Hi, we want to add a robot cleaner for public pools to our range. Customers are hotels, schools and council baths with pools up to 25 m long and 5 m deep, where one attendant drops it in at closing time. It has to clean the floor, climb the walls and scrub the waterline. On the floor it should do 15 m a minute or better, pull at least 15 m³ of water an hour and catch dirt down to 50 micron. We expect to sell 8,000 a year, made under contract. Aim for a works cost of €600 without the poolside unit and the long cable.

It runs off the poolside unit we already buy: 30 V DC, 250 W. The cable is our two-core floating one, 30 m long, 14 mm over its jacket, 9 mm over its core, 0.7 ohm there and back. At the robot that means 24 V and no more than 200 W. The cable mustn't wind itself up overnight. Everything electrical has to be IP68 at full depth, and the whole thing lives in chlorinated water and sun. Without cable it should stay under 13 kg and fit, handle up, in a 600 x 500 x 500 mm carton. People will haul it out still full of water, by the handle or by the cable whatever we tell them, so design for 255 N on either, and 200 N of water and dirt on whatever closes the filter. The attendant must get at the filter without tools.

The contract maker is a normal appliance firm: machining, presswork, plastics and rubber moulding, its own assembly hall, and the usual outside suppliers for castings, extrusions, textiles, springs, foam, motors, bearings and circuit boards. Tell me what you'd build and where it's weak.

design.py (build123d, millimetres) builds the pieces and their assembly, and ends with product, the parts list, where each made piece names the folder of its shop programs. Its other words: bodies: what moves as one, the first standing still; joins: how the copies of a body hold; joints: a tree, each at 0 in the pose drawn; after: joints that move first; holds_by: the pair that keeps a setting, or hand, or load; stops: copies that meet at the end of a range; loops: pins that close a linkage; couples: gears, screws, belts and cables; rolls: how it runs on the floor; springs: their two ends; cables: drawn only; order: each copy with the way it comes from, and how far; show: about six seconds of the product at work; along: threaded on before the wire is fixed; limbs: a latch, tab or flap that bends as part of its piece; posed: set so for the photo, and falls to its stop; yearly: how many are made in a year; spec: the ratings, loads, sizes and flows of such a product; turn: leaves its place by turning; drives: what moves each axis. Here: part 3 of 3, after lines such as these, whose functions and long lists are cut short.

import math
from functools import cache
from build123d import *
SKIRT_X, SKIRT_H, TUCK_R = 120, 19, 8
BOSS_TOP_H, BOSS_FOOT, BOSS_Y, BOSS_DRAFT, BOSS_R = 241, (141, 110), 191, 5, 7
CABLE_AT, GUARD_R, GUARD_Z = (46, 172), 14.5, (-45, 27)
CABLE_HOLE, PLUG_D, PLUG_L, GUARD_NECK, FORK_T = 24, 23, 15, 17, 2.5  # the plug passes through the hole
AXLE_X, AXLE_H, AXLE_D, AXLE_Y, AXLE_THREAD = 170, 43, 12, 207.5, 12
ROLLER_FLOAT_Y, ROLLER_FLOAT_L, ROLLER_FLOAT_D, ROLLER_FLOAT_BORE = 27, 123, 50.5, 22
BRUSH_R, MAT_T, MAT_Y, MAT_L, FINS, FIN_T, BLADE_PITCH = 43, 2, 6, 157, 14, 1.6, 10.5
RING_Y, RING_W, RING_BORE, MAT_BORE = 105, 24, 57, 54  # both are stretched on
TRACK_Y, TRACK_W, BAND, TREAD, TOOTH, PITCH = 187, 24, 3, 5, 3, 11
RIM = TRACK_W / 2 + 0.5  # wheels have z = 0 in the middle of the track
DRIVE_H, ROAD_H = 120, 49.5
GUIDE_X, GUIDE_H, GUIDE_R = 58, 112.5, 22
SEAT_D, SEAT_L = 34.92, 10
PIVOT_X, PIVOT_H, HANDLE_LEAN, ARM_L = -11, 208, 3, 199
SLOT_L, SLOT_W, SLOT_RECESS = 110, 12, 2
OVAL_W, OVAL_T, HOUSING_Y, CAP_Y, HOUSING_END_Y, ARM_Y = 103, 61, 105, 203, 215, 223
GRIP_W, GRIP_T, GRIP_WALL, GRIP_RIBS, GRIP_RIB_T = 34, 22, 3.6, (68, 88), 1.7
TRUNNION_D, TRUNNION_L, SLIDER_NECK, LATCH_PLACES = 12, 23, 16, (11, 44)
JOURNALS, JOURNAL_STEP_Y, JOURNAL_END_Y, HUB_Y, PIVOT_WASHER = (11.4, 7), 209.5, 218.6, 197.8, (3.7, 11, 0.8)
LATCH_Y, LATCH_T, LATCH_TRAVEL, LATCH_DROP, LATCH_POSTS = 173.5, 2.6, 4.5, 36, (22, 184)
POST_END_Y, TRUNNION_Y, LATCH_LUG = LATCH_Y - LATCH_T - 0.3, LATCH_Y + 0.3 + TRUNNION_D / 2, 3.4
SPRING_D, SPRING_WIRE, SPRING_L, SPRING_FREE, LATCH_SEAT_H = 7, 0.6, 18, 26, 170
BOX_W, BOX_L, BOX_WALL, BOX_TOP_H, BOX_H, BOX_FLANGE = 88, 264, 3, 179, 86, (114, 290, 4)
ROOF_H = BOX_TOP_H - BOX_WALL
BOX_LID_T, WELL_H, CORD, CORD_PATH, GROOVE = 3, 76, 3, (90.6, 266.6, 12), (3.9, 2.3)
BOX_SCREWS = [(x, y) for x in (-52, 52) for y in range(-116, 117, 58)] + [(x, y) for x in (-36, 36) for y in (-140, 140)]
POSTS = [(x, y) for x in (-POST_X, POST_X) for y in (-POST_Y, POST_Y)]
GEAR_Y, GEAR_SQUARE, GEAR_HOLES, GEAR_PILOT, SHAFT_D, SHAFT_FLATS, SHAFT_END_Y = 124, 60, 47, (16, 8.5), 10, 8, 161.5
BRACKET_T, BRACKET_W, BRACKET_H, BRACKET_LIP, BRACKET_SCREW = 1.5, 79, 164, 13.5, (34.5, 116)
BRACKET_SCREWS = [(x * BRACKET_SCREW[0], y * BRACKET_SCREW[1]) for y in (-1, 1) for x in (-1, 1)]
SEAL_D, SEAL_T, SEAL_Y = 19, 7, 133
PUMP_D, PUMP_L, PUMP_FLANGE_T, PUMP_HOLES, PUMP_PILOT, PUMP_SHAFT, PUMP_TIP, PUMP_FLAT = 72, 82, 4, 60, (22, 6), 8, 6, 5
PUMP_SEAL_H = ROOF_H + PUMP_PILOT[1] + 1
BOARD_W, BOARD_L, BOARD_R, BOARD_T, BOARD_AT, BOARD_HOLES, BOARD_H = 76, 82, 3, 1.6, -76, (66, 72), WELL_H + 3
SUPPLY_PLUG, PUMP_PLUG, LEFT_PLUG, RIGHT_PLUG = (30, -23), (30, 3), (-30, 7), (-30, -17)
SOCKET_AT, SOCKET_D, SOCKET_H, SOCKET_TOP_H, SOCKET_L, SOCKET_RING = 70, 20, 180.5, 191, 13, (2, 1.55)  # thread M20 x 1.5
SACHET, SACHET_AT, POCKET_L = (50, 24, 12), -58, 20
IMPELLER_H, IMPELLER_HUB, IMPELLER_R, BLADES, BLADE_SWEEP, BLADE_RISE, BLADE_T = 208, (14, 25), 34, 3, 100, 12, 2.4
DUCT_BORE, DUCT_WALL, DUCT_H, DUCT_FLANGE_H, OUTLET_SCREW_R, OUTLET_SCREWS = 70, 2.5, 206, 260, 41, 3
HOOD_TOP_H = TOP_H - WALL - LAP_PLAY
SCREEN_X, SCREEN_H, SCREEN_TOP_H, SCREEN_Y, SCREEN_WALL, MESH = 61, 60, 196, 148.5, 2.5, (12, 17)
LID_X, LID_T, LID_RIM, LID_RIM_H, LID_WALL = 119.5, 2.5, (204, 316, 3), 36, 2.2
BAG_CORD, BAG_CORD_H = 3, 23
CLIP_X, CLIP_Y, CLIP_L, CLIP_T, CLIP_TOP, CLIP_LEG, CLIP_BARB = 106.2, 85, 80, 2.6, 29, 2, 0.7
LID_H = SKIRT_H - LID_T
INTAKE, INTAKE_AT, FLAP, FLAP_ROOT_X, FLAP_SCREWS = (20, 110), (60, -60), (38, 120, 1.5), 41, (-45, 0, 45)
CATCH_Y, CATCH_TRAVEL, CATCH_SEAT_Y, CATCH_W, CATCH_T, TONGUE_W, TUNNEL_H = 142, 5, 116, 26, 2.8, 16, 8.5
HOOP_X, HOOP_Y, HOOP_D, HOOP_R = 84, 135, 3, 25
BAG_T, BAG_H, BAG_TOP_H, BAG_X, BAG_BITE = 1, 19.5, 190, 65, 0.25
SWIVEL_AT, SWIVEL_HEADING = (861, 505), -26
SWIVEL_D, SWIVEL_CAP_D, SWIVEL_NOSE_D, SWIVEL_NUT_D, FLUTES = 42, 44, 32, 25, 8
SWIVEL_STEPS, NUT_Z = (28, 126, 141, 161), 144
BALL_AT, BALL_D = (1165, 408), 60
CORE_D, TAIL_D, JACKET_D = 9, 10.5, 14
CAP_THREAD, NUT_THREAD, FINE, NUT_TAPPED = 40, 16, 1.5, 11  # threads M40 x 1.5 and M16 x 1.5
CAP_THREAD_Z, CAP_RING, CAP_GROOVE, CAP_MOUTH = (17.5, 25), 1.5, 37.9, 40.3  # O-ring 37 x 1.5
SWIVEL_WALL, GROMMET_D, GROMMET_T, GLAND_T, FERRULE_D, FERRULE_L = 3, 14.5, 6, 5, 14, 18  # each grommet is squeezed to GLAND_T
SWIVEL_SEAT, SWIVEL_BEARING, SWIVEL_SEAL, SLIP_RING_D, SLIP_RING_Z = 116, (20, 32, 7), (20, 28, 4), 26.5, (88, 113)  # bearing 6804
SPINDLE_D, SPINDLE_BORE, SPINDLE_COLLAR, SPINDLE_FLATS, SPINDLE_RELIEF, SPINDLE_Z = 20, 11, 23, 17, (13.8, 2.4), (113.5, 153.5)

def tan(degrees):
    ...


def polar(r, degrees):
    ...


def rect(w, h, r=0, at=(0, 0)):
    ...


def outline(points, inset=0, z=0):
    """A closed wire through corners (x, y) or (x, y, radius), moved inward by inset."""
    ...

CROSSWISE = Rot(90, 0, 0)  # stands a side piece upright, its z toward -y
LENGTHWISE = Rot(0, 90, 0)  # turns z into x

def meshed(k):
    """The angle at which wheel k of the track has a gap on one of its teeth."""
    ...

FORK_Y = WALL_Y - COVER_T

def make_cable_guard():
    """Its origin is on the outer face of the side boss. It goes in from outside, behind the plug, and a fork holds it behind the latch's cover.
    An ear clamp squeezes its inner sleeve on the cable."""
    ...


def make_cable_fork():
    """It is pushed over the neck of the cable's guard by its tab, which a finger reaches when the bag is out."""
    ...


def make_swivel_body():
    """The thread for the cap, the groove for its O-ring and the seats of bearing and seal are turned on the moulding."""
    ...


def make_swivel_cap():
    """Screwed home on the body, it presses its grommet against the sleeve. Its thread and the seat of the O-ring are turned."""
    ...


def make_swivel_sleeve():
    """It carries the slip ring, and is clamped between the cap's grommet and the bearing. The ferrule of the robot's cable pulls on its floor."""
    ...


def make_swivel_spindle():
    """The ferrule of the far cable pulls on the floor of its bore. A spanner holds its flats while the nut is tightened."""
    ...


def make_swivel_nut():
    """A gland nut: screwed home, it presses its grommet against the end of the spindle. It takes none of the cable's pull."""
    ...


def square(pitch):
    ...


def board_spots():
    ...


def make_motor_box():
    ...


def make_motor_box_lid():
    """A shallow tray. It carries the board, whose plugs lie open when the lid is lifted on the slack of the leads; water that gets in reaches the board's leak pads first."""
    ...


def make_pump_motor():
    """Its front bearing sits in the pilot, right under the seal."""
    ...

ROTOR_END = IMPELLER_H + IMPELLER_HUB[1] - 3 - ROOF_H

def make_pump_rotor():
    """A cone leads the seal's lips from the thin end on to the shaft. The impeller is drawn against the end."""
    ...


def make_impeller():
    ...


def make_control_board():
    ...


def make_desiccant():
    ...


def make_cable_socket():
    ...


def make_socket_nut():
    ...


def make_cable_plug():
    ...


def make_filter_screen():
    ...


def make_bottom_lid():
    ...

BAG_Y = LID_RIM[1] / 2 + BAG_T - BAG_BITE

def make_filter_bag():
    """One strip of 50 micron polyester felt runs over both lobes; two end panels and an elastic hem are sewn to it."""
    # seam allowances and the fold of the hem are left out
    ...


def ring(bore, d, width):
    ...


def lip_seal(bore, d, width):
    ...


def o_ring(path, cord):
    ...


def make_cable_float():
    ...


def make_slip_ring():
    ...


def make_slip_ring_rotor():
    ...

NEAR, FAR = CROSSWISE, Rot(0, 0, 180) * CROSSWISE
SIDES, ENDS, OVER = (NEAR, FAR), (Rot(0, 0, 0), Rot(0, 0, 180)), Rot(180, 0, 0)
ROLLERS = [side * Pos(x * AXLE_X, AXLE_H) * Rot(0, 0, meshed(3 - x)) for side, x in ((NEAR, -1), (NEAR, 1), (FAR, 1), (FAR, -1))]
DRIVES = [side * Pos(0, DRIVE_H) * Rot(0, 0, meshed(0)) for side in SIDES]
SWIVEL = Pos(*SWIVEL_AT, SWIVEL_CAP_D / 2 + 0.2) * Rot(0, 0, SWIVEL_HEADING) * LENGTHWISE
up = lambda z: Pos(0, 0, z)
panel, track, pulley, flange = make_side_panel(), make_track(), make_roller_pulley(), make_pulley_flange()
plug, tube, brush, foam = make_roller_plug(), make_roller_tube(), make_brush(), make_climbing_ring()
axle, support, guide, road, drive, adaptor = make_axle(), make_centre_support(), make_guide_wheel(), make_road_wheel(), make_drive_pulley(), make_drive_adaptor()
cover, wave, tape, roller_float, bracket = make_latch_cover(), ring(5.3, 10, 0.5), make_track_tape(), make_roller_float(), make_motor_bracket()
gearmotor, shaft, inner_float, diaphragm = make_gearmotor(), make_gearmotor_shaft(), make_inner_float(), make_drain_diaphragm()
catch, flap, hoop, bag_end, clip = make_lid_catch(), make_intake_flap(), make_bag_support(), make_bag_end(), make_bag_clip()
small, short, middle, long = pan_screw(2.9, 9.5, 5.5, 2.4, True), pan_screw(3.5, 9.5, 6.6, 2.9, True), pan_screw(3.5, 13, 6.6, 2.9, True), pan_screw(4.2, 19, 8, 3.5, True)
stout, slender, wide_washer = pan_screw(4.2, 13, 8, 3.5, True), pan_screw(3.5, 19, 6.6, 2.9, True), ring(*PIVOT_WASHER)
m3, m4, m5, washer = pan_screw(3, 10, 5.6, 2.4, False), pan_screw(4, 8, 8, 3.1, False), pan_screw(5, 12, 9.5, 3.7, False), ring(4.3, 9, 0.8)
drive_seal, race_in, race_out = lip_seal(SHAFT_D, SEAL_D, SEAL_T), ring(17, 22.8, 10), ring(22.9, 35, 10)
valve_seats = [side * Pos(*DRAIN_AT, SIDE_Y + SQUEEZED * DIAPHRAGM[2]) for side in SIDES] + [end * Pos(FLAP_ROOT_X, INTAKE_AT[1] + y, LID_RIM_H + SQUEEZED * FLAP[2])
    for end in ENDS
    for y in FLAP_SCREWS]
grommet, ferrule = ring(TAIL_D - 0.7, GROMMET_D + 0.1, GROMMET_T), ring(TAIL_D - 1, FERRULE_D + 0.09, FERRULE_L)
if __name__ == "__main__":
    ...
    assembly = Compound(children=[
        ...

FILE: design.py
        *[at * up(ROLLER_FLOAT_Y) * roller_float for at in ROLLERS],  # Roller float
        *[at * up(MAT_Y) * brush for at in ROLLERS],  # Brush
        *[at * up(RING_Y) * foam for at in ROLLERS],  # Climbing ring
        *[side * up(TRACK_Y) * track for side in SIDES],  # Track
        *[side * up(TRACK_Y) * tape for side in SIDES],  # Track tape
        *[side * Pos(x, GUIDE_H, TRACK_Y) * guide for side in SIDES for x in (-GUIDE_X, GUIDE_X)],  # Guide wheel
        *[side * Pos(0, ROAD_H, TRACK_Y) * Rot(0, 0, meshed(3)) * road for side in SIDES],  # Road wheel
        *[at * up(TRACK_Y) * drive for at in DRIVES],  # Drive pulley
        *[at * up(TRACK_Y) * adaptor for at in DRIVES],  # Drive adaptor
        *[at * up(TRACK_Y + RIM - SEAT_L) * race_in for at in DRIVES],  # Drive bearing inner
        *[at * up(TRACK_Y + RIM - SEAT_L) * race_out for at in DRIVES],  # Drive bearing outer
        Location((0, 0, 0)) * make_motor_box(),  # Motor box-1
        Location((0, 0, 0)) * make_motor_box_lid(),  # Motor box lid-1
        up(BOX_H + GROOVE[1] / 2) * o_ring(outline(rect(*CORD_PATH)), CORD),  # Box gasket-1
        *[Pos(*at, BOX_H - BOX_LID_T) * OVER * middle for at in BOX_SCREWS],  # Box screw
        *[side * Pos(0, DRIVE_H, GEAR_Y) * gearmotor for side in SIDES],  # Gearmotor
        *[at * up(GEAR_Y) * shaft for at in DRIVES],  # Gearmotor shaft
        *[side * Pos(0, DRIVE_H, GEAR_Y) * bracket for side in SIDES],  # Motor bracket
        *[side * Pos(x, DRIVE_H + h, GEAR_Y + BRACKET_T) * m4 for side in SIDES for x, h in square(GEAR_HOLES)],  # Motor screw
        *[Pos(*at, BRACKET_H - BRACKET_T) * OVER * stout for at in BRACKET_SCREWS],  # Bracket screw
        *[at * up(SEAL_Y) * drive_seal for at in DRIVES],  # Drive seal
        up(ROOF_H) * make_pump_motor(),  # Pump motor-1
        up(ROOF_H) * make_pump_rotor(),  # Pump rotor-1
        up(PUMP_SEAL_H) * lip_seal(PUMP_SHAFT, SEAL_D, SEAL_T),  # Pump seal-1
        *[Pos(*at, ROOF_H - PUMP_FLANGE_T) * OVER * stout for at in square(PUMP_HOLES)],  # Pump screw
        up(IMPELLER_H) * make_impeller(),  # Impeller-1
        up(IMPELLER_H + IMPELLER_HUB[1]) * ring(3.2, 7, 0.5),  # Impeller washer-1
        up(IMPELLER_H + IMPELLER_HUB[1] + 0.5) * m3,  # Impeller screw-1
        Pos(0, BOARD_AT, BOARD_H) * make_control_board(),  # Control board-1
        *[Pos(x, y + BOARD_AT, BOARD_H + BOARD_T) * small for x, y in board_spots()],  # Board screw
        Pos(0, SACHET_AT, ROOF_H - SACHET[2] / 2) * make_desiccant(),  # Desiccant-1
        Pos(0, SOCKET_AT, SOCKET_H) * make_cable_socket(),  # Cable socket-1
        Pos(0, SOCKET_AT, SOCKET_H - SOCKET_RING[1] / 2) * o_ring(Wire.make_circle((SOCKET_D + SOCKET_RING[0]) / 2), SOCKET_RING[0]),  # Socket seal-1
        Pos(0, SOCKET_AT, ROOF_H) * make_socket_nut(),  # Socket nut-1
        Pos(0, SOCKET_AT, SOCKET_TOP_H) * make_cable_plug(),  # Cable plug-1
        Location((0, 0, 0)) * make_filter_screen(),  # Filter screen-1
        *[Pos(*at, BOX_H - SCREEN_WALL) * OVER * long for at in POSTS],  # Post screw
        Location((0, 0, 0)) * make_bottom_lid(),  # Bottom lid-1
        *[end * Pos(0, CATCH_Y, LID_H) * catch for end in ENDS],  # Lid catch
        *[end * Pos(FLAP_ROOT_X, INTAKE_AT[1], LID_RIM_H) * flap for end in ENDS],  # Intake flap
        *[at * washer for at in valve_seats],  # Valve washer
        *[at * up(0.8) * short for at in valve_seats],  # Valve screw
        *[end * Pos(HOOP_X, 0, SKIRT_H) * hoop for end in ENDS],  # Bag support
        Location((0, 0, 0)) * make_filter_bag(),  # Filter bag-1
        *[side * up(BAG_Y - BAG_T) * bag_end for side in SIDES],  # Bag end
        up(BAG_CORD_H) * o_ring(outline(rect(*LID_RIM[:2], 0.3), BAG_BITE - BAG_T - BAG_CORD / 2 + 0.1), BAG_CORD),  # Bag cord-1
        *[end * Pos(CLIP_X, y, SKIRT_H) * Rot(0, 0, 90) * CROSSWISE * clip for end in ENDS for y in (-CLIP_Y, CLIP_Y)],  # Bag clip
        FAR * Pos(-CABLE_AT[0], CABLE_AT[1], BOSS_Y) * make_cable_guard(),  # Cable guard-1
        FAR * Pos(-CABLE_AT[0], CABLE_AT[1], BOSS_Y + GUARD_Z[0] + 1) * ring(13.2, 14.6, 6),  # Cable clamp-1
        FAR * Pos(-CABLE_AT[0], CABLE_AT[1], FORK_Y) * make_cable_fork(),  # Cable fork-1
        SWIVEL * make_swivel_body(),  # Swivel body-1
        SWIVEL * make_swivel_cap(),  # Swivel cap-1
        SWIVEL * make_swivel_spindle(),  # Swivel spindle-1
        SWIVEL * make_swivel_nut(),  # Swivel nut-1
        SWIVEL * make_swivel_sleeve(),  # Swivel sleeve-1
        SWIVEL * up(SWIVEL_STEPS[0] - CAP_RING) * o_ring(Wire.make_circle((CAP_GROOVE + CAP_MOUTH) / 4), CAP_RING),  # Swivel gasket-1
        SWIVEL * up(SWIVEL_SEAT) * ring(SWIVEL_BEARING[0], 23.8, SWIVEL_BEARING[2]),  # Swivel bearing inner-1
        SWIVEL * up(SWIVEL_SEAT) * ring(23.9, *SWIVEL_BEARING[1:]),  # Swivel bearing outer-1
        SWIVEL * up(SWIVEL_SEAT + SWIVEL_BEARING[2] + 0.5) * lip_seal(*SWIVEL_SEAL),  # Swivel seal-1
        *[SWIVEL * up(z - (GROMMET_T - GLAND_T) / 2) * grommet for z in (SWIVEL_WALL, SPINDLE_Z[1])],  # Swivel grommet
        *[SWIVEL * up(z) * ferrule for z in (2 * SWIVEL_WALL + GLAND_T, SWIVEL_STEPS[2] - FERRULE_L)],  # Swivel clamp
        SWIVEL * make_slip_ring(),  # Slip ring-1
        SWIVEL * make_slip_ring_rotor(),  # Slip ring rotor-1
        Pos(*BALL_AT, BALL_D / 2) * LENGTHWISE * make_cable_float(),  # Cable float-1
    ])


def each(name, *numbers):
    return [f"{name}-{n}" for n in numbers]


def upto(name, last, first=1):
    return each(name, *range(first, last + 1))


def made(name, material, finish, **more):
    return {name: {"folder": name.lower().replace(" ", "_"), "material": material, "finish": finish, **more}}

def unit(names, bought, **more):
    return {name: {"bought": bought, **more} for name in names}


def tapped(spots, d, pitch, z0, z1):
    return [{"male": False, "d": d, "pitch": pitch, "from": [*at, z0], "to": [*at, z1]} for at in spots]


YELLOW, BLACK, WHITE, GREY = "#f9a602 plastic", "#111114 plastic", "#efeee8 plastic", "#b4bcc0 plastic"
POM, STAINLESS = "acetal (POM)", "stainless steel"
GEARMOTOR = "DC gear motor 24 V 31 W, 40:1, 80 rpm, 2.4 N m at 1.3 A and 4 N m at 2 A, pilot 16, shaft 10 with two flats, with Hall sensor"
PUMP_MOTOR = "brushless pump motor 24 V 91 W, 2800 rpm, 0.25 N m, square flange, with its commutation electronics, which draw 4 A at most"
SLIP_RING = "slip ring capsule, 2 ways, 30 V 10 A"
SIDE_NAMES = [(1, "left", -1, "Side frame-1"), (2, "right", 1, "Cable side frame-1")]
ROLLER_NAMES = [(1, "front left roller", -1, -1), (2, "rear left roller", 1, -1), (3, "front right roller", -1, 1), (4, "rear right roller", 1, 1)]
GUIDE_NAMES = [(1, "front left guide", -1, -1), (2, "rear left guide", 1, -1), (3, "rear right guide", 1, 1), (4, "front right guide", -1, 1)]
ACROSS, LEFT, REAR, UP, DOWN = [0, 1, 0], [0, -1, 0], [1, 0, 0], [0, 0, 1], [0, 0, -1]
HANDLE_SWING = [-113.6, 94.9]
SKEW = [round(math.degrees(math.atan2(PIVOT_X - side * LATCH_PLACES[1], 2 * TRUNNION_Y)), 2) for side in (1, -1)]  # the right pivot in its two outer places
BLUE, JACKET_END, SPLICE_END = "#1670c8 rubber", ([696, 499, 52], [1, 0.2, -0.22]), ([762, 512, 37.5], [1, 0.15, -0.22])
TRACK_WIRES = ["red", "blue", "orange", "yellow", "black"]  # motor, motor, +3V3, Hall signal, ground
ALONG = [*polar(1, SWIVEL_HEADING), 0]
BACK = [-v for v in ALONG]


def on_swivel(s):
    return [SWIVEL_AT[0] + s * ALONG[0], SWIVEL_AT[1] + s * ALONG[1], SWIVEL_CAP_D / 2 + 0.2]


def past_ball(s):
    return [BALL_AT[0] + s, BALL_AT[1], BALL_D / 2], [1, 0, 0]


def cable(d, finish, *way):
    return {"d": d, "finish": finish, "through": [["frame", at, heading] for at, heading in way]}


def catch_parts(k):
    return [f"{name}-{3 - k}" for name in ("Lid catch", "Keeper washer", "Keeper screw")]


def thread(male, d, z0, z1):
    return [{"male": male, "d": d, "pitch": FINE, "from": [0, 0, z0], "to": [0, 0, z1]}]


def harness(plug, pitch, d, way, colours):
    """Wires to the pins of a socket on the board. At each point of their way (place, direction, side) they lie in a row, the first toward that side."""
    wires = []
    for k, colour in enumerate(colours):
        rank = (len(colours) - 1) / 2 - k
        points = [["frame", [v + s * rank * (d + 0.2) for v, s in zip(at, side)], heading] for at, heading, side in way]
        pin = ["frame", [plug[0], BOARD_AT + plug[1] - rank * pitch, BOARD_H + BOARD_T], DOWN]
        wires.append({"d": d, "finish": f"{colour} rubber", "through": points + [pin]})
    return wires


def put(copies, way=None, travel=40, **more):
    return {"put": copies, **({"from": way, "travel": travel} if way else {}), **more}


def frame_steps(k, side, s, frame):
    inward, outward = [0, -s, 0], [0, s, 0]
    return {"group": f"{side} frame", "steps": [
        put([frame]), put([f"Handle pivot-{k}"], inward, 60), put([f"Spring-{k}"], inward), put([f"Handle latch-{k}"], inward),
        *[put([f"{name}-{k}"], outward, 20) for name in ("Drain diaphragm", "Valve washer", "Valve screw")],
        put([f"Latch cover-{k}"], inward), put(upto("Cover screw", 4 * k, 4 * k - 3), inward, 30),
        *([put(["@cable end"], outward, 60), put(["Cable fork-1"], [1, 0, 0], 30)] if s > 0 else [])]}


def roller_steps(k, name, _, s):
    inward, outward = [0, -s, 0], [0, s, 0]
    return {"group": name, "steps": [
        put([f"Roller tube-{k}"]), put([f"Roller float-{k}"], outward, 170), put([f"Brush-{k}"], outward, 170), put([f"Climbing ring-{k}"], outward, 70),
        put([f"Roller plug-{k}"], inward), put([f"Roller pulley-{k}"], outward)]}


def track_steps(k, side, s, _):
    outward = [0, s, 0]
    return [put([f"Drive adaptor-{k}"], outward, 60), put([f"@{side} pulley"], outward), put(each("Guide wheel", 2 * k - 1, 2 * k) + [f"Road wheel-{k}"], outward, 50),
            put([f"@{side} track"], outward), put(each("Pulley flange", 2 * k - 1, 2 * k), outward, 30), put(upto("Flange screw", 6 * k, 6 * k - 5), outward, 20),
            put([f"Side panel-{k}"], outward),
            *[put(each(name, 2 * k - 1, 2 * k), outward, 20) for name in ("Panel washer", "Panel screw")]]


product = {
    "name": "Tracked robot cleaner for public pools",
    "yearly": 8000,
    "pieces": {
        **made("Shell", "ASA", YELLOW), **made("Side frame", "ASA", YELLOW), **made("Cable side frame", "ASA", YELLOW), **made("Side panel", "ASA", YELLOW),
        **made("Outlet cover", "ABS", BLACK), **made("Impeller tube", "PP-GF30", BLACK), **made("Impeller", "PP-GF30", "#e6d49a plastic"),
        **made("Handle bridge", "ASA", YELLOW), **made("Handle arm", "ASA", YELLOW), **made("Handle float", "HDPE", BLACK), **made("Float bung", "HDPE", BLACK),
        **made("Handle pivot", POM, YELLOW), **made("Handle latch", POM, BLACK), **made("Latch cover", "ABS", BLACK), **made("Spring", "stainless steel 316", STAINLESS),
        **made("Axle", "stainless steel 316", STAINLESS), **made("Centre support", POM, "#cfd3d4 plastic"),
        **made("Roller tube", "PVC", WHITE), **made("Roller plug", POM, WHITE), **made("Roller pulley", POM, WHITE), **made("Pulley flange", POM, WHITE),
        **made("Roller float", "foam", WHITE), **made("Motor bracket", "galvanised steel DX51D", "zinc steel"),
        **made("Brush", "TPE", GREY),
        **made("Climbing ring", "foam", "#fbfbfa plastic"), **made("Track", "TPU", "#bcc6c8 plastic"),
        **made("Guide wheel", POM, WHITE), **made("Road wheel", POM, WHITE), **made("Drive pulley", POM, WHITE), **made("Drive adaptor", POM, WHITE),
        **made("Motor box", "PP-GF30", BLACK), **made("Motor box lid", "PP-GF30", BLACK), **made("Control board", "FR4", "green"),
        **made("Inner float", "foam", WHITE), **made("Drain diaphragm", "rubber EPDM", "black rubber"), **made("Intake flap", "rubber EPDM", "#aab0b4 rubber"),
        **made("Filter screen", "PP", "#8e9398 plastic"), **made("Bottom lid", "ABS", "#dfe2e6 plastic"), **made("Lid catch", POM, "#f5d320 plastic"),
        **made("Bag support", "stainless steel 316", STAINLESS), **made("Filter bag", "felt", "white"), **made("Bag end", "felt", "white"), **made("Bag clip", POM, WHITE),
        **made("Cable guard", "TPU", BLACK), **made("Cable fork", POM, BLACK), **made("Swivel sleeve", POM, WHITE),
        **made("Swivel body", POM, WHITE, threads=thread(True, CAP_THREAD, *CAP_THREAD_Z)),
        **made("Swivel cap", POM, WHITE, threads=thread(False, CAP_THREAD, CAP_THREAD_Z[0] - 0.5, CAP_THREAD_Z[1] - 0.5)),
        **made("Swivel spindle", POM, WHITE, threads=thread(True, NUT_THREAD, NUT_Z + SPINDLE_RELIEF[1], SPINDLE_Z[1])),
        **made("Swivel nut", POM, WHITE, threads=thread(False, NUT_THREAD, NUT_Z, NUT_Z + NUT_TAPPED)),
        "Gearmotor": {"bought": GEARMOTOR, "finish": "dark grey paint", "material": "steel", "grams": 1050, "threads": tapped(square(GEAR_HOLES), 4, 0.7, 0, -8)},
        "Gearmotor shaft": {"bought": GEARMOTOR, "finish": STAINLESS, "material": "stainless steel 316", "grams": 30},
        "Pump motor": {"bought": PUMP_MOTOR, "finish": "black paint", "material": "steel", "grams": 950},
        "Pump rotor": {"bought": PUMP_MOTOR, "finish": STAINLESS, "material": "stainless steel 316", "grams": 520, "threads": tapped([(0, 0)], 3, 0.5, ROTOR_END, ROTOR_END - 9)},
        **unit(["Drive bearing inner", "Drive bearing outer"], "ball bearing 17 x 35 x 10 with acetal races and stainless balls", finish=WHITE, material=POM, grams=8),
        **unit(["Track tape"], "endless woven polyester tape 20 x 0.8, 943 long, 150 N for 1% of stretch", finish="white", material="PET", grams=14),
        **unit(["Swivel bearing inner", "Swivel bearing outer"], "BEARING 6804", finish=STAINLESS),
        **unit(["Slip ring", "Slip ring rotor"], SLIP_RING, finish=BLACK, material="PC", grams=12),
        **unit(["Drive seal"], "twin-lip shaft seal 10 x 19 x 7, NBR", finish="black rubber", material="rubber NBR", grams=3),
        **unit(["Pump seal"], "twin-lip shaft seal 8 x 19 x 7, NBR", finish="black rubber", material="rubber NBR", grams=3),
        **unit(["Swivel seal"], "twin-lip shaft seal 20 x 28 x 4, NBR", finish="black rubber", material="rubber NBR", grams=2),
        **unit(["Swivel grommet"], "cable gland grommet for a 14.5 mm seat and 10 to 11 mm cable, EPDM", finish="black rubber", material="rubber EPDM", grams=1),
        **unit(["Box gasket"], "O-ring 216 x 3, NBR", finish="black rubber", material="rubber NBR", grams=6),
        **unit(["Seam seal"], "self-adhesive EPDM sponge strip 4 x 1.5, 700 long", finish="black rubber", material="rubber EPDM", grams=1),
        **unit(["Socket seal"], "ORING 20x2"), **unit(["Swivel gasket"], "ORING 37x1.5"),
        **unit(["Bag cord"], "elastic cord 3 mm, EPDM, closed to a loop of 900", finish="white", material="rubber EPDM", grams=9),
        **unit(["Cable float"], "ball float 60 mm, clipped on a 14 mm cable", finish="#1670c8 plastic", material="foam", grams=15),
        **unit(["Swivel clamp"], "stainless ferrule 14 x 18, swaged on the cable and its folded-back aramid core", finish=STAINLESS, material="stainless steel 316", grams=11),
        "Socket nut": {"bought": "lock nut M20 x 1.5, 24 across flats", "finish": BLACK, "material": "PA6", "grams": 2, "threads": tapped([(0, 0)], SOCKET_D, 1.5, 0, -5)},
        **unit(["Desiccant"], "silica gel sachet 10 g", finish="#d9b384 plastic", material="felt", grams=11),
        "Cable socket": {"bought": "sealed panel socket IP68, 2 poles, 30 V 10 A, keyed", "finish": BLACK, "material": "PA6", "grams": 9,
                         "threads": tapped([(0, 0)], 18, 1.5, SOCKET_TOP_H - SOCKET_H,
                                           0.5) + [{"male": True, "d": SOCKET_D, "pitch": 1.5, "from": [0, 0, 0], "to": [0, 0, 2 - SOCKET_L]}]},
        "Cable plug": {"bought": "sealed cable plug IP68, 2 poles, 30 V 10 A, keyed, with ring nut, moulded on its cable", "finish": WHITE, "material": "PA6", "grams": 11,
                       "threads": [{"male": True, "d": 18, "pitch": 1.5, "from": [0, 0, 0], "to": [0, 0, -9]}]},
        **unit(["Cable clamp"], "stainless ear clamp 14 mm", finish=STAINLESS, material="stainless steel 316", grams=2),
        # all screws and steel washers are A4; the motor screws have a locking patch
        **unit(["Frame screw", "Support screw", "Box screw", "Arm screw", "Cover screw"], "TAPPING 3.5x13", finish=STAINLESS),
        **unit(["Keeper screw", "Valve screw"], "TAPPING 3.5x9.5", finish=STAINLESS), **unit(["Pivot screw"], "TAPPING 3.5x19", finish=STAINLESS),
        **unit(["Outlet screw", "Board screw", "Flange screw"], "TAPPING 2.9x9.5", finish=STAINLESS), **unit(["Post screw"], "TAPPING 4.2x19", finish=STAINLESS),
        **unit(["Bracket screw", "Pump screw"], "TAPPING 4.2x13", finish=STAINLESS),
        **unit(["Panel screw"], "ISO7045 M5x12", finish=STAINLESS), **unit(["Motor screw"], "ISO7045 M4x8", finish=STAINLESS),
        **unit(["Impeller screw"], "ISO7045 M3x10", finish=STAINLESS),
        **unit(["Panel washer"], "DIN137 M5", finish=STAINLESS), **unit(["Impeller washer"], "DIN137 M3", finish=STAINLESS),
        **unit(["Keeper washer", "Valve washer"], "ISO7089 M4", finish=STAINLESS),
        **unit(["Pivot washer"], "wide washer 3.7 x 11 x 0.8, DIN 9021", finish=STAINLESS, material="stainless steel 316", grams=0.5),
    },
    "bodies": {
        "frame": [],
        **{f"{side} drive": [f"{n}-{k}" for n in ("Gearmotor shaft", "Drive adaptor", "Drive pulley", "Drive bearing outer")] for k, side, _, _ in SIDE_NAMES},
        **{name: [f"{n}-{k}" for n in ("Roller tube", "Roller float", "Roller plug", "Roller pulley", "Pulley flange", "Brush", "Climbing ring")]
           + upto("Flange screw", 3 * k, 3 * k - 2) for k, name, _, _ in ROLLER_NAMES},
        **{name: [f"Guide wheel-{k}"] for k, name, _, _ in GUIDE_NAMES},
        **{f"{side} road wheel": [f"Road wheel-{k}"] for k, side, _, _ in SIDE_NAMES},
        "impeller": ["Pump rotor-1", "Impeller-1", "Impeller washer-1", "Impeller screw-1"],
        **{f"{side} pivot": [f"{n}-{k}" for n in ("Handle pivot", "Pivot washer", "Pivot screw")] for k, side, _, _ in SIDE_NAMES},
        "handle": ["Handle bridge-1", *upto("Arm screw", 4)] + [f"{n}-{k}" for n in ("Handle arm", "Handle float", "Float bung") for k in (1, 2)],
        **{f"{side} latch": [f"Handle latch-{k}"] for k, side, _, _ in SIDE_NAMES},
        **{f"{side} catch": catch_parts(k) for k, side, _, _ in SIDE_NAMES},
        "swivel": ["Swivel spindle-1", "Swivel nut-1", "Swivel grommet-2", "Swivel clamp-2", "Swivel bearing inner-1", "Slip ring rotor-1"],
    },
    "joins": [
        *[[f"{a}-{k}", f"Roller tube-{k}", "press"] for k in range(1, 5) for a in ("Roller plug", "Roller pulley", "Roller float")],
        # mats are buttoned tight, rings and the bag's hem are stretched on, and the sachet is stuffed in
        *[[f"{a}-{k}", f"{b}-{k}", "press"] for k in range(1, 5) for a, b in (("Brush", "Roller tube"), ("Climbing ring", "Brush"))],
        ["Desiccant-1", "Motor box-1", "press"], ["Bag cord-1", "Filter bag-1", "sew"], *[[f"Bag clip-{k}", "Bottom lid-1", "snap"] for k in range(1, 5)],
        *[join for k in (1, 2) for join in (
            [f"Float bung-{k}", f"Handle float-{k}", "weld"], [f"Track-{k}", f"Track tape-{k}", "overmould"], [f"Drive bearing outer-{k}", f"Drive pulley-{k}", "press"],
            [f"Drive seal-{k}", "Motor box-1", "press"], [f"Bag support-{k}", "Bottom lid-1", "press"], [f"Bag end-{k}", "Filter bag-1", "sew"])],
        ["Pump seal-1", "Motor box-1", "press"],
        *[[f"Seam seal-{k}", "Shell-1", "press"] for k in (1, 2)],
        ["Cable guard-1", "Cable side frame-1", "press"], ["Cable clamp-1", "Cable guard-1", "crimp"], ["Cable fork-1", "Cable guard-1", "snap"],
        ["Swivel clamp-1", "Swivel sleeve-1", "press"], ["Swivel clamp-2", "Swivel spindle-1", "press"],
        ["Swivel bearing outer-1", "Swivel body-1", "press"], ["Swivel bearing inner-1", "Swivel spindle-1", "press"], ["Swivel seal-1", "Swivel body-1", "press"],
        ["Swivel grommet-1", "Swivel cap-1", "press"], ["Swivel grommet-2", "Swivel nut-1", "press"],
        ["Slip ring-1", "Swivel sleeve-1", "press"], ["Slip ring rotor-1", "Swivel spindle-1", "press"],
    ],
    "joints": [
        *[{"name": f"{side} drive", "type": "hinge", "on": "frame", "moves": f"{side} drive", "at": [0, s * TRACK_Y, DRIVE_H], "axis": ACROSS} for _, side, s, _ in SIDE_NAMES],
        *[{"name": name, "type": "hinge", "on": "frame", "moves": name, "at": [x * AXLE_X, s * TRACK_Y, AXLE_H], "axis": ACROSS} for _, name, x, s in ROLLER_NAMES],
        *[{"name": name, "type": "hinge", "on": "frame", "moves": name, "at": [x * GUIDE_X, s * TRACK_Y, GUIDE_H], "axis": ACROSS} for _, name, x, s in GUIDE_NAMES],
        *[{"name": f"{side} road wheel", "type": "hinge", "on": "frame", "moves": f"{side} road wheel", "at": [0, s * TRACK_Y, ROAD_H], "axis": ACROSS}
          for _, side, s, _ in SIDE_NAMES],
        {"name": "impeller", "type": "hinge", "on": "frame", "moves": "impeller", "at": [0, 0, IMPELLER_H], "axis": UP},
        *[{"name": f"{side} latch", "type": "slide", "on": "frame", "moves": f"{side} latch", "at": [0, s * LATCH_Y, PIVOT_H], "axis": DOWN, "range": [0, LATCH_TRAVEL]}
          for _, side, s, _ in SIDE_NAMES],
        # Each pivot has its own latch. Set apart, they skew the handle for the waterline: both turn on their trunnions, and the hubs slide on the journals.
        {"name": "handle slide", "type": "turn-slide", "on": "frame", "moves": "left pivot", "at": [PIVOT_X, -TRUNNION_Y, PIVOT_H], "axis": [1, 0, 0], "about": UP,
         "range": {"slide": [(SLIDER_NECK - SLOT_L) / 2 - PIVOT_X, (SLOT_L - SLIDER_NECK) / 2 - PIVOT_X], "turn": SKEW},
         "after": {"left latch": LATCH_TRAVEL, "right latch": LATCH_TRAVEL}, "holds_by": ["Handle latch-2", "Handle pivot-2"]},
        # In water its floats hold the handle up; in air it is balanced upright, or falls on the shell.
        {"name": "handle", "type": "hinge", "on": "left pivot", "moves": "handle", "at": [PIVOT_X, 0, PIVOT_H], "axis": ACROSS, "range": HANDLE_SWING, "holds_by": "load",
         "posed": True},
        {"name": "right journal", "type": "turn-slide", "on": "handle", "moves": "right pivot", "at": [PIVOT_X, HUB_Y, PIVOT_H], "axis": ACROSS},
        *[{"name": f"{side} catch", "type": "slide", "on": "frame", "moves": f"{side} catch", "at": [0, s * CATCH_Y, LID_H], "axis": [0, -s, 0],
           "range": [0, CATCH_TRAVEL]} for _, side, s, _ in SIDE_NAMES],
        {"name": "swivel", "type": "hinge", "on": "frame", "moves": "swivel", "at": on_swivel(SWIVEL_SEAT), "axis": ALONG},
    ],
    # the upper and the lower flank of the right pivot's neck run in the slot, and keep it upright
    "loops": [{"between": ["frame", "right pivot"], "type": "slot", "at": [PIVOT_X, TRUNNION_Y, PIVOT_H + h], "axis": ACROSS, "along": [1, 0, 0]} for h in (-5, 5)],
    "stops": [
        *[{"joint": "handle", "at": at, "between": ["Handle bridge-1", "Side frame-1"]} for at in HANDLE_SWING],
        *[{"joint": "handle slide.slide", "at": end * (SLOT_L - SLIDER_NECK) / 2 - PIVOT_X, "between": ["Handle pivot-1", "Side frame-1"]} for end in (-1, 1)],
        *[{"joint": f"{side} latch", "at": at, "between": [f"Handle latch-{k}", frame]} for k, side, _, frame in SIDE_NAMES for at in (0, LATCH_TRAVEL)],
        *[{"joint": f"{side} catch", "at": at, "between": [f"Lid catch-{3 - k}", "Bottom lid-1"]} for k, side, _, _ in SIDE_NAMES for at in (0, CATCH_TRAVEL)],
    ],
    "couples": [
        *[{"follows": name, "drive": f"{side} drive", "between": [f"Roller pulley-{n}", f"Drive pulley-{k}"], "belt": f"Track-{k}"} for n, name, _, t in ROLLER_NAMES
          for k, side, s, _ in SIDE_NAMES if s == t],
        *[{"follows": name, "drive": f"{side} drive", "between": [f"Guide wheel-{n}", f"Drive pulley-{k}"], "belt": f"Track-{k}", "crossed": True}
          for n, name, _, t in GUIDE_NAMES for k, side, s, _ in SIDE_NAMES if s == t],
        *[{"follows": f"{side} road wheel", "drive": f"{side} drive", "between": [f"Road wheel-{k}", f"Drive pulley-{k}"], "belt": f"Track-{k}"} for k, side, _, _ in SIDE_NAMES],
    ],
    "drives": [
        *[{"joint": f"{side} drive", "by": [f"Gearmotor-{k}", f"Gearmotor shaft-{k}"], "rated": 2.4, "peak": 4, "speed": 480} for k, side, _, _ in SIDE_NAMES],
        {"joint": "impeller", "by": ["Pump motor-1", "Pump rotor-1"], "rated": 0.25, "peak": 0.5, "speed": 16800},
    ],
    "rolls": {"along": [-1, 0, 0], "wheels": [[name, f"Climbing ring-{k}"] for k, name, _, _ in ROLLER_NAMES], "driven_by": "front left roller"},
    "springs": [
        *[{"copy": f"Spring-{k}", "from": ["frame", [0, s * (LATCH_Y + 5), LATCH_SEAT_H]], "to": [f"{side} latch", [0, s * (LATCH_Y + 5), LATCH_SEAT_H + SPRING_L]]}
          for k, side, s, _ in SIDE_NAMES],
        *[{"copy": f"Spring-{5 - k}", "from": ["frame", [0, s * CATCH_SEAT_Y, LID_H + 4.2]], "to": [f"{side} catch", [0, s * (CATCH_SEAT_Y + SPRING_L), LID_H + 4.2]]}
          for k, side, s, _ in SIDE_NAMES],
    ],
    "limbs": [{"name": f"intake flap {k}", "of": f"Intake flap-{k}", "box": [[5, -FLAP[1], -1], [FLAP[0], FLAP[1], 3]],
               "at": [s * (FLAP_ROOT_X + 5), s * INTAKE_AT[1], LID_RIM_H + FLAP[2]], "axis": [0, -s, 0], "range": [0, 40]} for k, s in ((1, 1), (2, -1))],
    # Supply: 30 V DC, 250 W (8.3 A) from the poolside unit, which has the switch and the overload trip. The tether, 2 x 1.5 mm2, has 0.7 ohm: 25.5 V reach J1 at
    # the rated 6.5 A, and 24.3 V at the peak of 8.1 A (the pump at its limit, both tracks stalled). Swivel, plug, socket and J1 bear 10 A.
    # +24V, fused at 10 A: U3 (bridge, limited to 2 A) drives the left gearmotor by J2 and U4 the right one by J3; J4 feeds the pump (3.8 A, 4 A at most, through the shunt R5).
    # +3V3, 0.5 A from U2: the controller U1, the gyroscope U5, and the gearmotors' Hall sensors, which return on J2 and J3. J4 also carries the pump's speed command and tacho.
    # The tether runs on for 30 m beyond the ball float, and that length and the poolside unit are left out
    "cables": [
        # a loop of slack lies over the motor unit, so that the plug is locked and undone while the unit stands outside the shell
        cable(CORE_D, "black rubber", ([0, SOCKET_AT, SOCKET_TOP_H + PLUG_L], UP), ([30, 69, 248], [0.7, 0.2, 0.3]), ([61, 111, 256], [0, 1, -0.1]), ([18, 155, 238], [-1, 0, -0.3]),
              ([-57, 80, 235], [0.1, -0.8, -0.3]), ([-29, 49, 214], [1, -0.2, -0.4]), ([23, 60, 196], [0.7, 0.7, -0.1]), ([39, 78, 193], [0.4, 0.5, -0.2]),
              ([49, 127, 176], [-0.3, 0.8, -0.3]),
              ([CABLE_AT[0], BOSS_Y + GUARD_Z[0], CABLE_AT[1]], ACROSS), ([CABLE_AT[0], BOSS_Y + 8, CABLE_AT[1]], ACROSS)),
        cable(JACKET_D, BLUE, ([CABLE_AT[0], BOSS_Y + 9, CABLE_AT[1]], ACROSS), ([CABLE_AT[0], BOSS_Y + 26, CABLE_AT[1]], ACROSS), ([94, 274, 159], [1, 0.3, -0.2]),
              ([197, 296, 143], [1, 0.55, -0.05]), ([340, 396, 133], [1, 0.6, -0.15]), ([513, 457, 96], [1, 0.27, -0.25]), JACKET_END),
        cable(JACKET_D, "black rubber", JACKET_END, SPLICE_END),  # the sleeve over the splice
        cable(TAIL_D, "black rubber", SPLICE_END, ([805, 516, 29], [1, -0.03, -0.18]), (on_swivel(-8), ALONG), (on_swivel(SLIP_RING_Z[0]), ALONG)),
        {"d": TAIL_D, "finish": "black rubber", "through": [["swivel", on_swivel(SWIVEL_SEAT + 3), ALONG], ["swivel", on_swivel(SWIVEL_STEPS[3] + 8), ALONG],
                                                            ["frame", *past_ball(-BALL_D / 2)]]},
        cable(JACKET_D, BLUE, past_ball(-BALL_D / 2), past_ball(BALL_D / 2), ([BALL_AT[0] + 130, BALL_AT[1] + 15, JACKET_D / 2], [1, 0.25, 0])),
        # every lead has slack for lifting the box's lid by 50 mm
        *harness(SUPPLY_PLUG, 3.96, 2.8, [([0, SOCKET_AT, SOCKET_H - SOCKET_L], DOWN, LEFT), ([20, 50, 153], [0.7, -0.7, 0.1], UP), ([38.6, 0, 157], LEFT, UP),
                                          ([35, -80, 156], LEFT, UP), ([35, -99, 135], DOWN, LEFT), ([33, -99, 105], [-0.15, 0, -1], LEFT)], ["red", "black"]),
        *harness(RIGHT_PLUG, 2.5, 1.6, [([-24, 52, 134.5], [-1, 0, 0.6], ACROSS), ([-35, 36, 148], [-0.1, -1, 0.3], UP), ([-38.6, 0, 154], LEFT, UP), ([-35, -74, 154], LEFT, UP),
                                        ([-35, -93, 135], DOWN, LEFT), ([-33, -93, 105], [0.15, 0, -1], LEFT)], TRACK_WIRES),
        *harness(LEFT_PLUG, 2.5, 1.6, [([-24, -48, 105.5], [-1, 0, -0.1], ACROSS), ([-35, -46, 118], UP, ACROSS), ([-35, -57, 138], LEFT, UP), ([-35, -69, 122], DOWN, LEFT),
                                       ([-32, -69, 103], [0.15, 0, -1], LEFT)], TRACK_WIRES),
        *harness(PUMP_PLUG, 3.96, 2, [([25.5, -25, 108], [0.6, -1, 0], DOWN), ([35, -42, 122], [0.1, -0.3, 1], REAR), ([35, -57, 143], LEFT, REAR), ([35, -73, 124], DOWN, REAR),
                                      ([32, -73, 103], [-0.15, 0, -1], LEFT)], ["red", "black", "white", "yellow"]),
    ],
    "order": [
        *[{"group": f"{side} gearmotor", "steps": [put([f"Gearmotor-{k}", f"Gearmotor shaft-{k}"]), put([f"Motor bracket-{k}"], [0, s, 0], 50),
                                                   put(upto("Motor screw", 4 * k, 4 * k - 3), [0, s, 0], 20)]} for k, side, s, _ in SIDE_NAMES],
        {"group": "tray", "steps": [put(["Motor box lid-1"]), put(["Control board-1"], UP, 30), put(upto("Board screw", 4), UP, 30)]},
        {"group": "motor unit", "steps": [
            put(["Motor box-1"]), put(["Pump seal-1"], DOWN, 110), put(["Socket seal-1"], UP, 20), put(["Cable socket-1"], UP, 30), put(["Socket nut-1", "Desiccant-1"], DOWN, 110),
            *[step for k, side, s, _ in SIDE_NAMES for step in (
                put([f"Drive seal-{k}"], [0, s, 0], 20), put([f"@{side} gearmotor"], path=[[0, -s * 34, 0], [0, 0, -85]]), put(each("Bracket screw", 2 * k - 1, 2 * k), DOWN, 100))],
            put(["Pump motor-1", "Pump rotor-1"], DOWN, 160), put(upto("Pump screw", 4), DOWN, 110),
            put(["Box gasket-1"], DOWN, 20), put(["@tray"], DOWN, 20), put(upto("Box screw", len(BOX_SCREWS)), DOWN, 20),
            put(["Impeller-1"], UP), put(["Impeller washer-1"], UP, 20), put(["Impeller screw-1"], UP, 20), put(["Impeller tube-1"], UP, 70),
            put(["Cable plug-1"], UP, 20)]},
        {"group": "cable end", "steps": [put(["Cable guard-1"]), put(["Cable clamp-1"], [0, -1, 0], 20)]},
        # the track is moulded round its tape
        *[{"group": f"{side} track", "steps": [put([f"Track tape-{k}"]), put([f"Track-{k}"], [0, s, 0], 30)]} for k, side, s, _ in SIDE_NAMES],
        *[frame_steps(*side) for side in SIDE_NAMES],
        *[roller_steps(*roller) for roller in ROLLER_NAMES],
        *[{"group": f"{end} brush", "steps": [put([f"Axle-{k}"]), put([f"Centre support-{k}"], ACROSS, 220), put([f"@{end} left roller"], [0, -1, 0], 220),
                                              put([f"@{end} right roller"], ACROSS, 220)]} for k, end in ((1, "front"), (2, "rear"))],
        *[{"group": f"{side} pulley", "steps": [put([f"Drive pulley-{k}"]), put([f"Drive bearing outer-{k}", f"Drive bearing inner-{k}"], [0, s, 0], 20)]}
          for k, side, s, _ in SIDE_NAMES],
        *[{"group": f"{side} float", "steps": [put([f"Handle float-{k}"]), put([f"Float bung-{k}"], [0, s, 0], 20)]} for k, side, s, _ in SIDE_NAMES],
        {"group": "handle", "steps": [put(["Handle bridge-1"]), *[put([f"@{side} float"], [0, s, 0], 170) for _, side, s, _ in SIDE_NAMES]]},
        {"group": "bag", "steps": [put(["Filter bag-1"]), *[put([f"Bag end-{k}"], [0, s, 0], 20) for k, _, s, _ in SIDE_NAMES], put(["Bag cord-1"], DOWN, 20)]},
        {"group": "filter", "steps": [
            put(["Bottom lid-1"]), put(each("Spring", 3, 4), DOWN, 20), put(each("Lid catch", 1, 2), DOWN, 20), put(each("Keeper washer", 1, 2), UP, 20),
            put(each("Keeper screw", 1, 2), UP, 20), put(each("Keeper washer", 3, 4), DOWN, 20), put(each("Keeper screw", 3, 4), DOWN, 20),
            put(each("Intake flap", 1, 2), UP, 20), put(upto("Valve washer", 8, 3), UP, 20), put(upto("Valve screw", 8, 3), UP, 20),
            put(each("Bag support", 1, 2), UP, 30), put(["@bag"], UP, 180), put(upto("Bag clip", 4), UP, 180)]},
        {"group": "swivel cap", "steps": [put(["Swivel cap-1"]), put(["Swivel grommet-1"], ALONG, 30)]},
        {"group": "swivel nut", "steps": [put(["Swivel nut-1"]), put(["Swivel grommet-2"], BACK, 30)]},
        {"group": "swivel spindle", "steps": [put(["Swivel spindle-1"]), put(["Swivel bearing outer-1", "Swivel bearing inner-1"], ALONG, 40), put(["Swivel clamp-2"], BACK, 40)]},
        {"group": "swivel sleeve", "steps": [put(["Swivel sleeve-1"]), put(["Swivel clamp-1"], ALONG, 110), put(["Slip ring-1", "Slip ring rotor-1"], ALONG, 40)]},
        {"group": "swivel", "steps": [
            put(["Swivel body-1"]), put(["Swivel seal-1"], BACK, 120), put(["@swivel spindle"], BACK, 150), put(["@swivel nut"], ALONG, 30), put(["@swivel sleeve"], BACK, 120),
            put(["Swivel gasket-1"], BACK, 30), put(["@swivel cap"], BACK, 30)]},
        {"group": "robot", "steps": [
            put(["Shell-1"]),
            put(each("Inner float", 1, 2), ACROSS, 320),
            *[put([f"Seam seal-{k}"], [0, s, 0], 20) for k, _, s, _ in SIDE_NAMES],
            *[step for k, side, s, _ in SIDE_NAMES for step in (put([f"@{side} frame"], [0, s, 0]), put(upto("Frame screw", 4 * k, 4 * k - 3), [0, s, 0], 20))],
            put(upto("Frame screw", 12, 9), DOWN, 30),
            put(["@front brush"], [-1, 0, 0], 60), put(each("Support screw", 1, 2), [1, 0, 0], 20), put(["@rear brush"], [1, 0, 0], 60),
            put(each("Support screw", 3, 4), [-1, 0, 0], 20),
            put(["@motor unit"], DOWN, 240), put(["Filter screen-1"], DOWN, 200), put(upto("Post screw", 4), DOWN, 30),
            put(["Outlet cover-1"], UP, 30), put(upto("Outlet screw", OUTLET_SCREWS), UP, 30),
            *[step for side in SIDE_NAMES for step in track_steps(*side)],
            put(["Handle arm-1"], [0, -1, 0]), put(["@handle"], ACROSS, 30), put(["Handle arm-2"], ACROSS),
            *[put(each("Arm screw", 2 * k - 1, 2 * k), [0, -s, 0], 20) for k, _, s, _ in SIDE_NAMES],
            *[step for k, _, s, _ in SIDE_NAMES for step in (put([f"Pivot washer-{k}"], [0, s, 0], 20), put([f"Pivot screw-{k}"], [0, s, 0], 20))]]},
        put(["@filter"]),
        put(["@robot"], UP, 200, aside={name: [0, -s * CATCH_TRAVEL, 0] for k, _, s, _ in SIDE_NAMES for name in catch_parts(k)}),
        put(["@swivel"], UP, 60), put(["Cable float-1"], UP, 60),
    ],
    "show": [
        {"move": {"left latch": LATCH_TRAVEL, "right latch": LATCH_TRAVEL}, "seconds": 0.3},
        {"move": {"handle slide.turn": SKEW[0]}, "seconds": 0.6},
        {"move": {"left latch": 0, "right latch": 0, "impeller": 720, "intake flap 1": 35, "intake flap 2": 35}, "seconds": 0.7},
        {"move": {"left drive": -540, "right drive": -540, "impeller": 2880, "handle": 60}, "seconds": 2, "steady": True},
        {"move": {"left drive": 0, "right drive": 0, "impeller": 5040, "handle": -60}, "seconds": 2, "steady": True},
        {"move": {"impeller": 5760, "handle": 0, "swivel": 180, "intake flap 1": 0, "intake flap 2": 0}, "seconds": 0.8},
    ],
    "spec": {
        "grams": 11000, "volts": 24, "watts": 200, "ip": 68,
        # The water passes the felt of the bag between these two ways
        "flows": [{"of": "water", "bar": 0.05, "in": [*INTAKE_AT, SKIRT_H], "out": [HOOP_X - 8, 0, 100], "open": {"intake flap 1": 40}, "bore": 10},
                  {"of": "water", "bar": 0.05, "in": [BOX_W / 2 + 7, 29, DRIVE_H], "out": [0, 20, HOOD_TOP_H], "bore": 8}],
        # lifted out by the handle while still full of water, and both kinds of motor at their peak
        "loads": [{"on": "Handle bridge-1", "newtons": 255, "way": UP, "at": [PIVOT_X + ARM_L * tan(HANDLE_LEAN), 0, PIVOT_H + ARM_L + OVAL_T / 2 - GRIP_T]},
                  {"on": "Bottom lid-1", "newtons": 200, "way": DOWN, "at": [0, 0, SKIRT_H]},
                  {"joint": "left drive", "newton_metres": 4}, {"joint": "impeller", "newton_metres": 0.5}],
    },
}
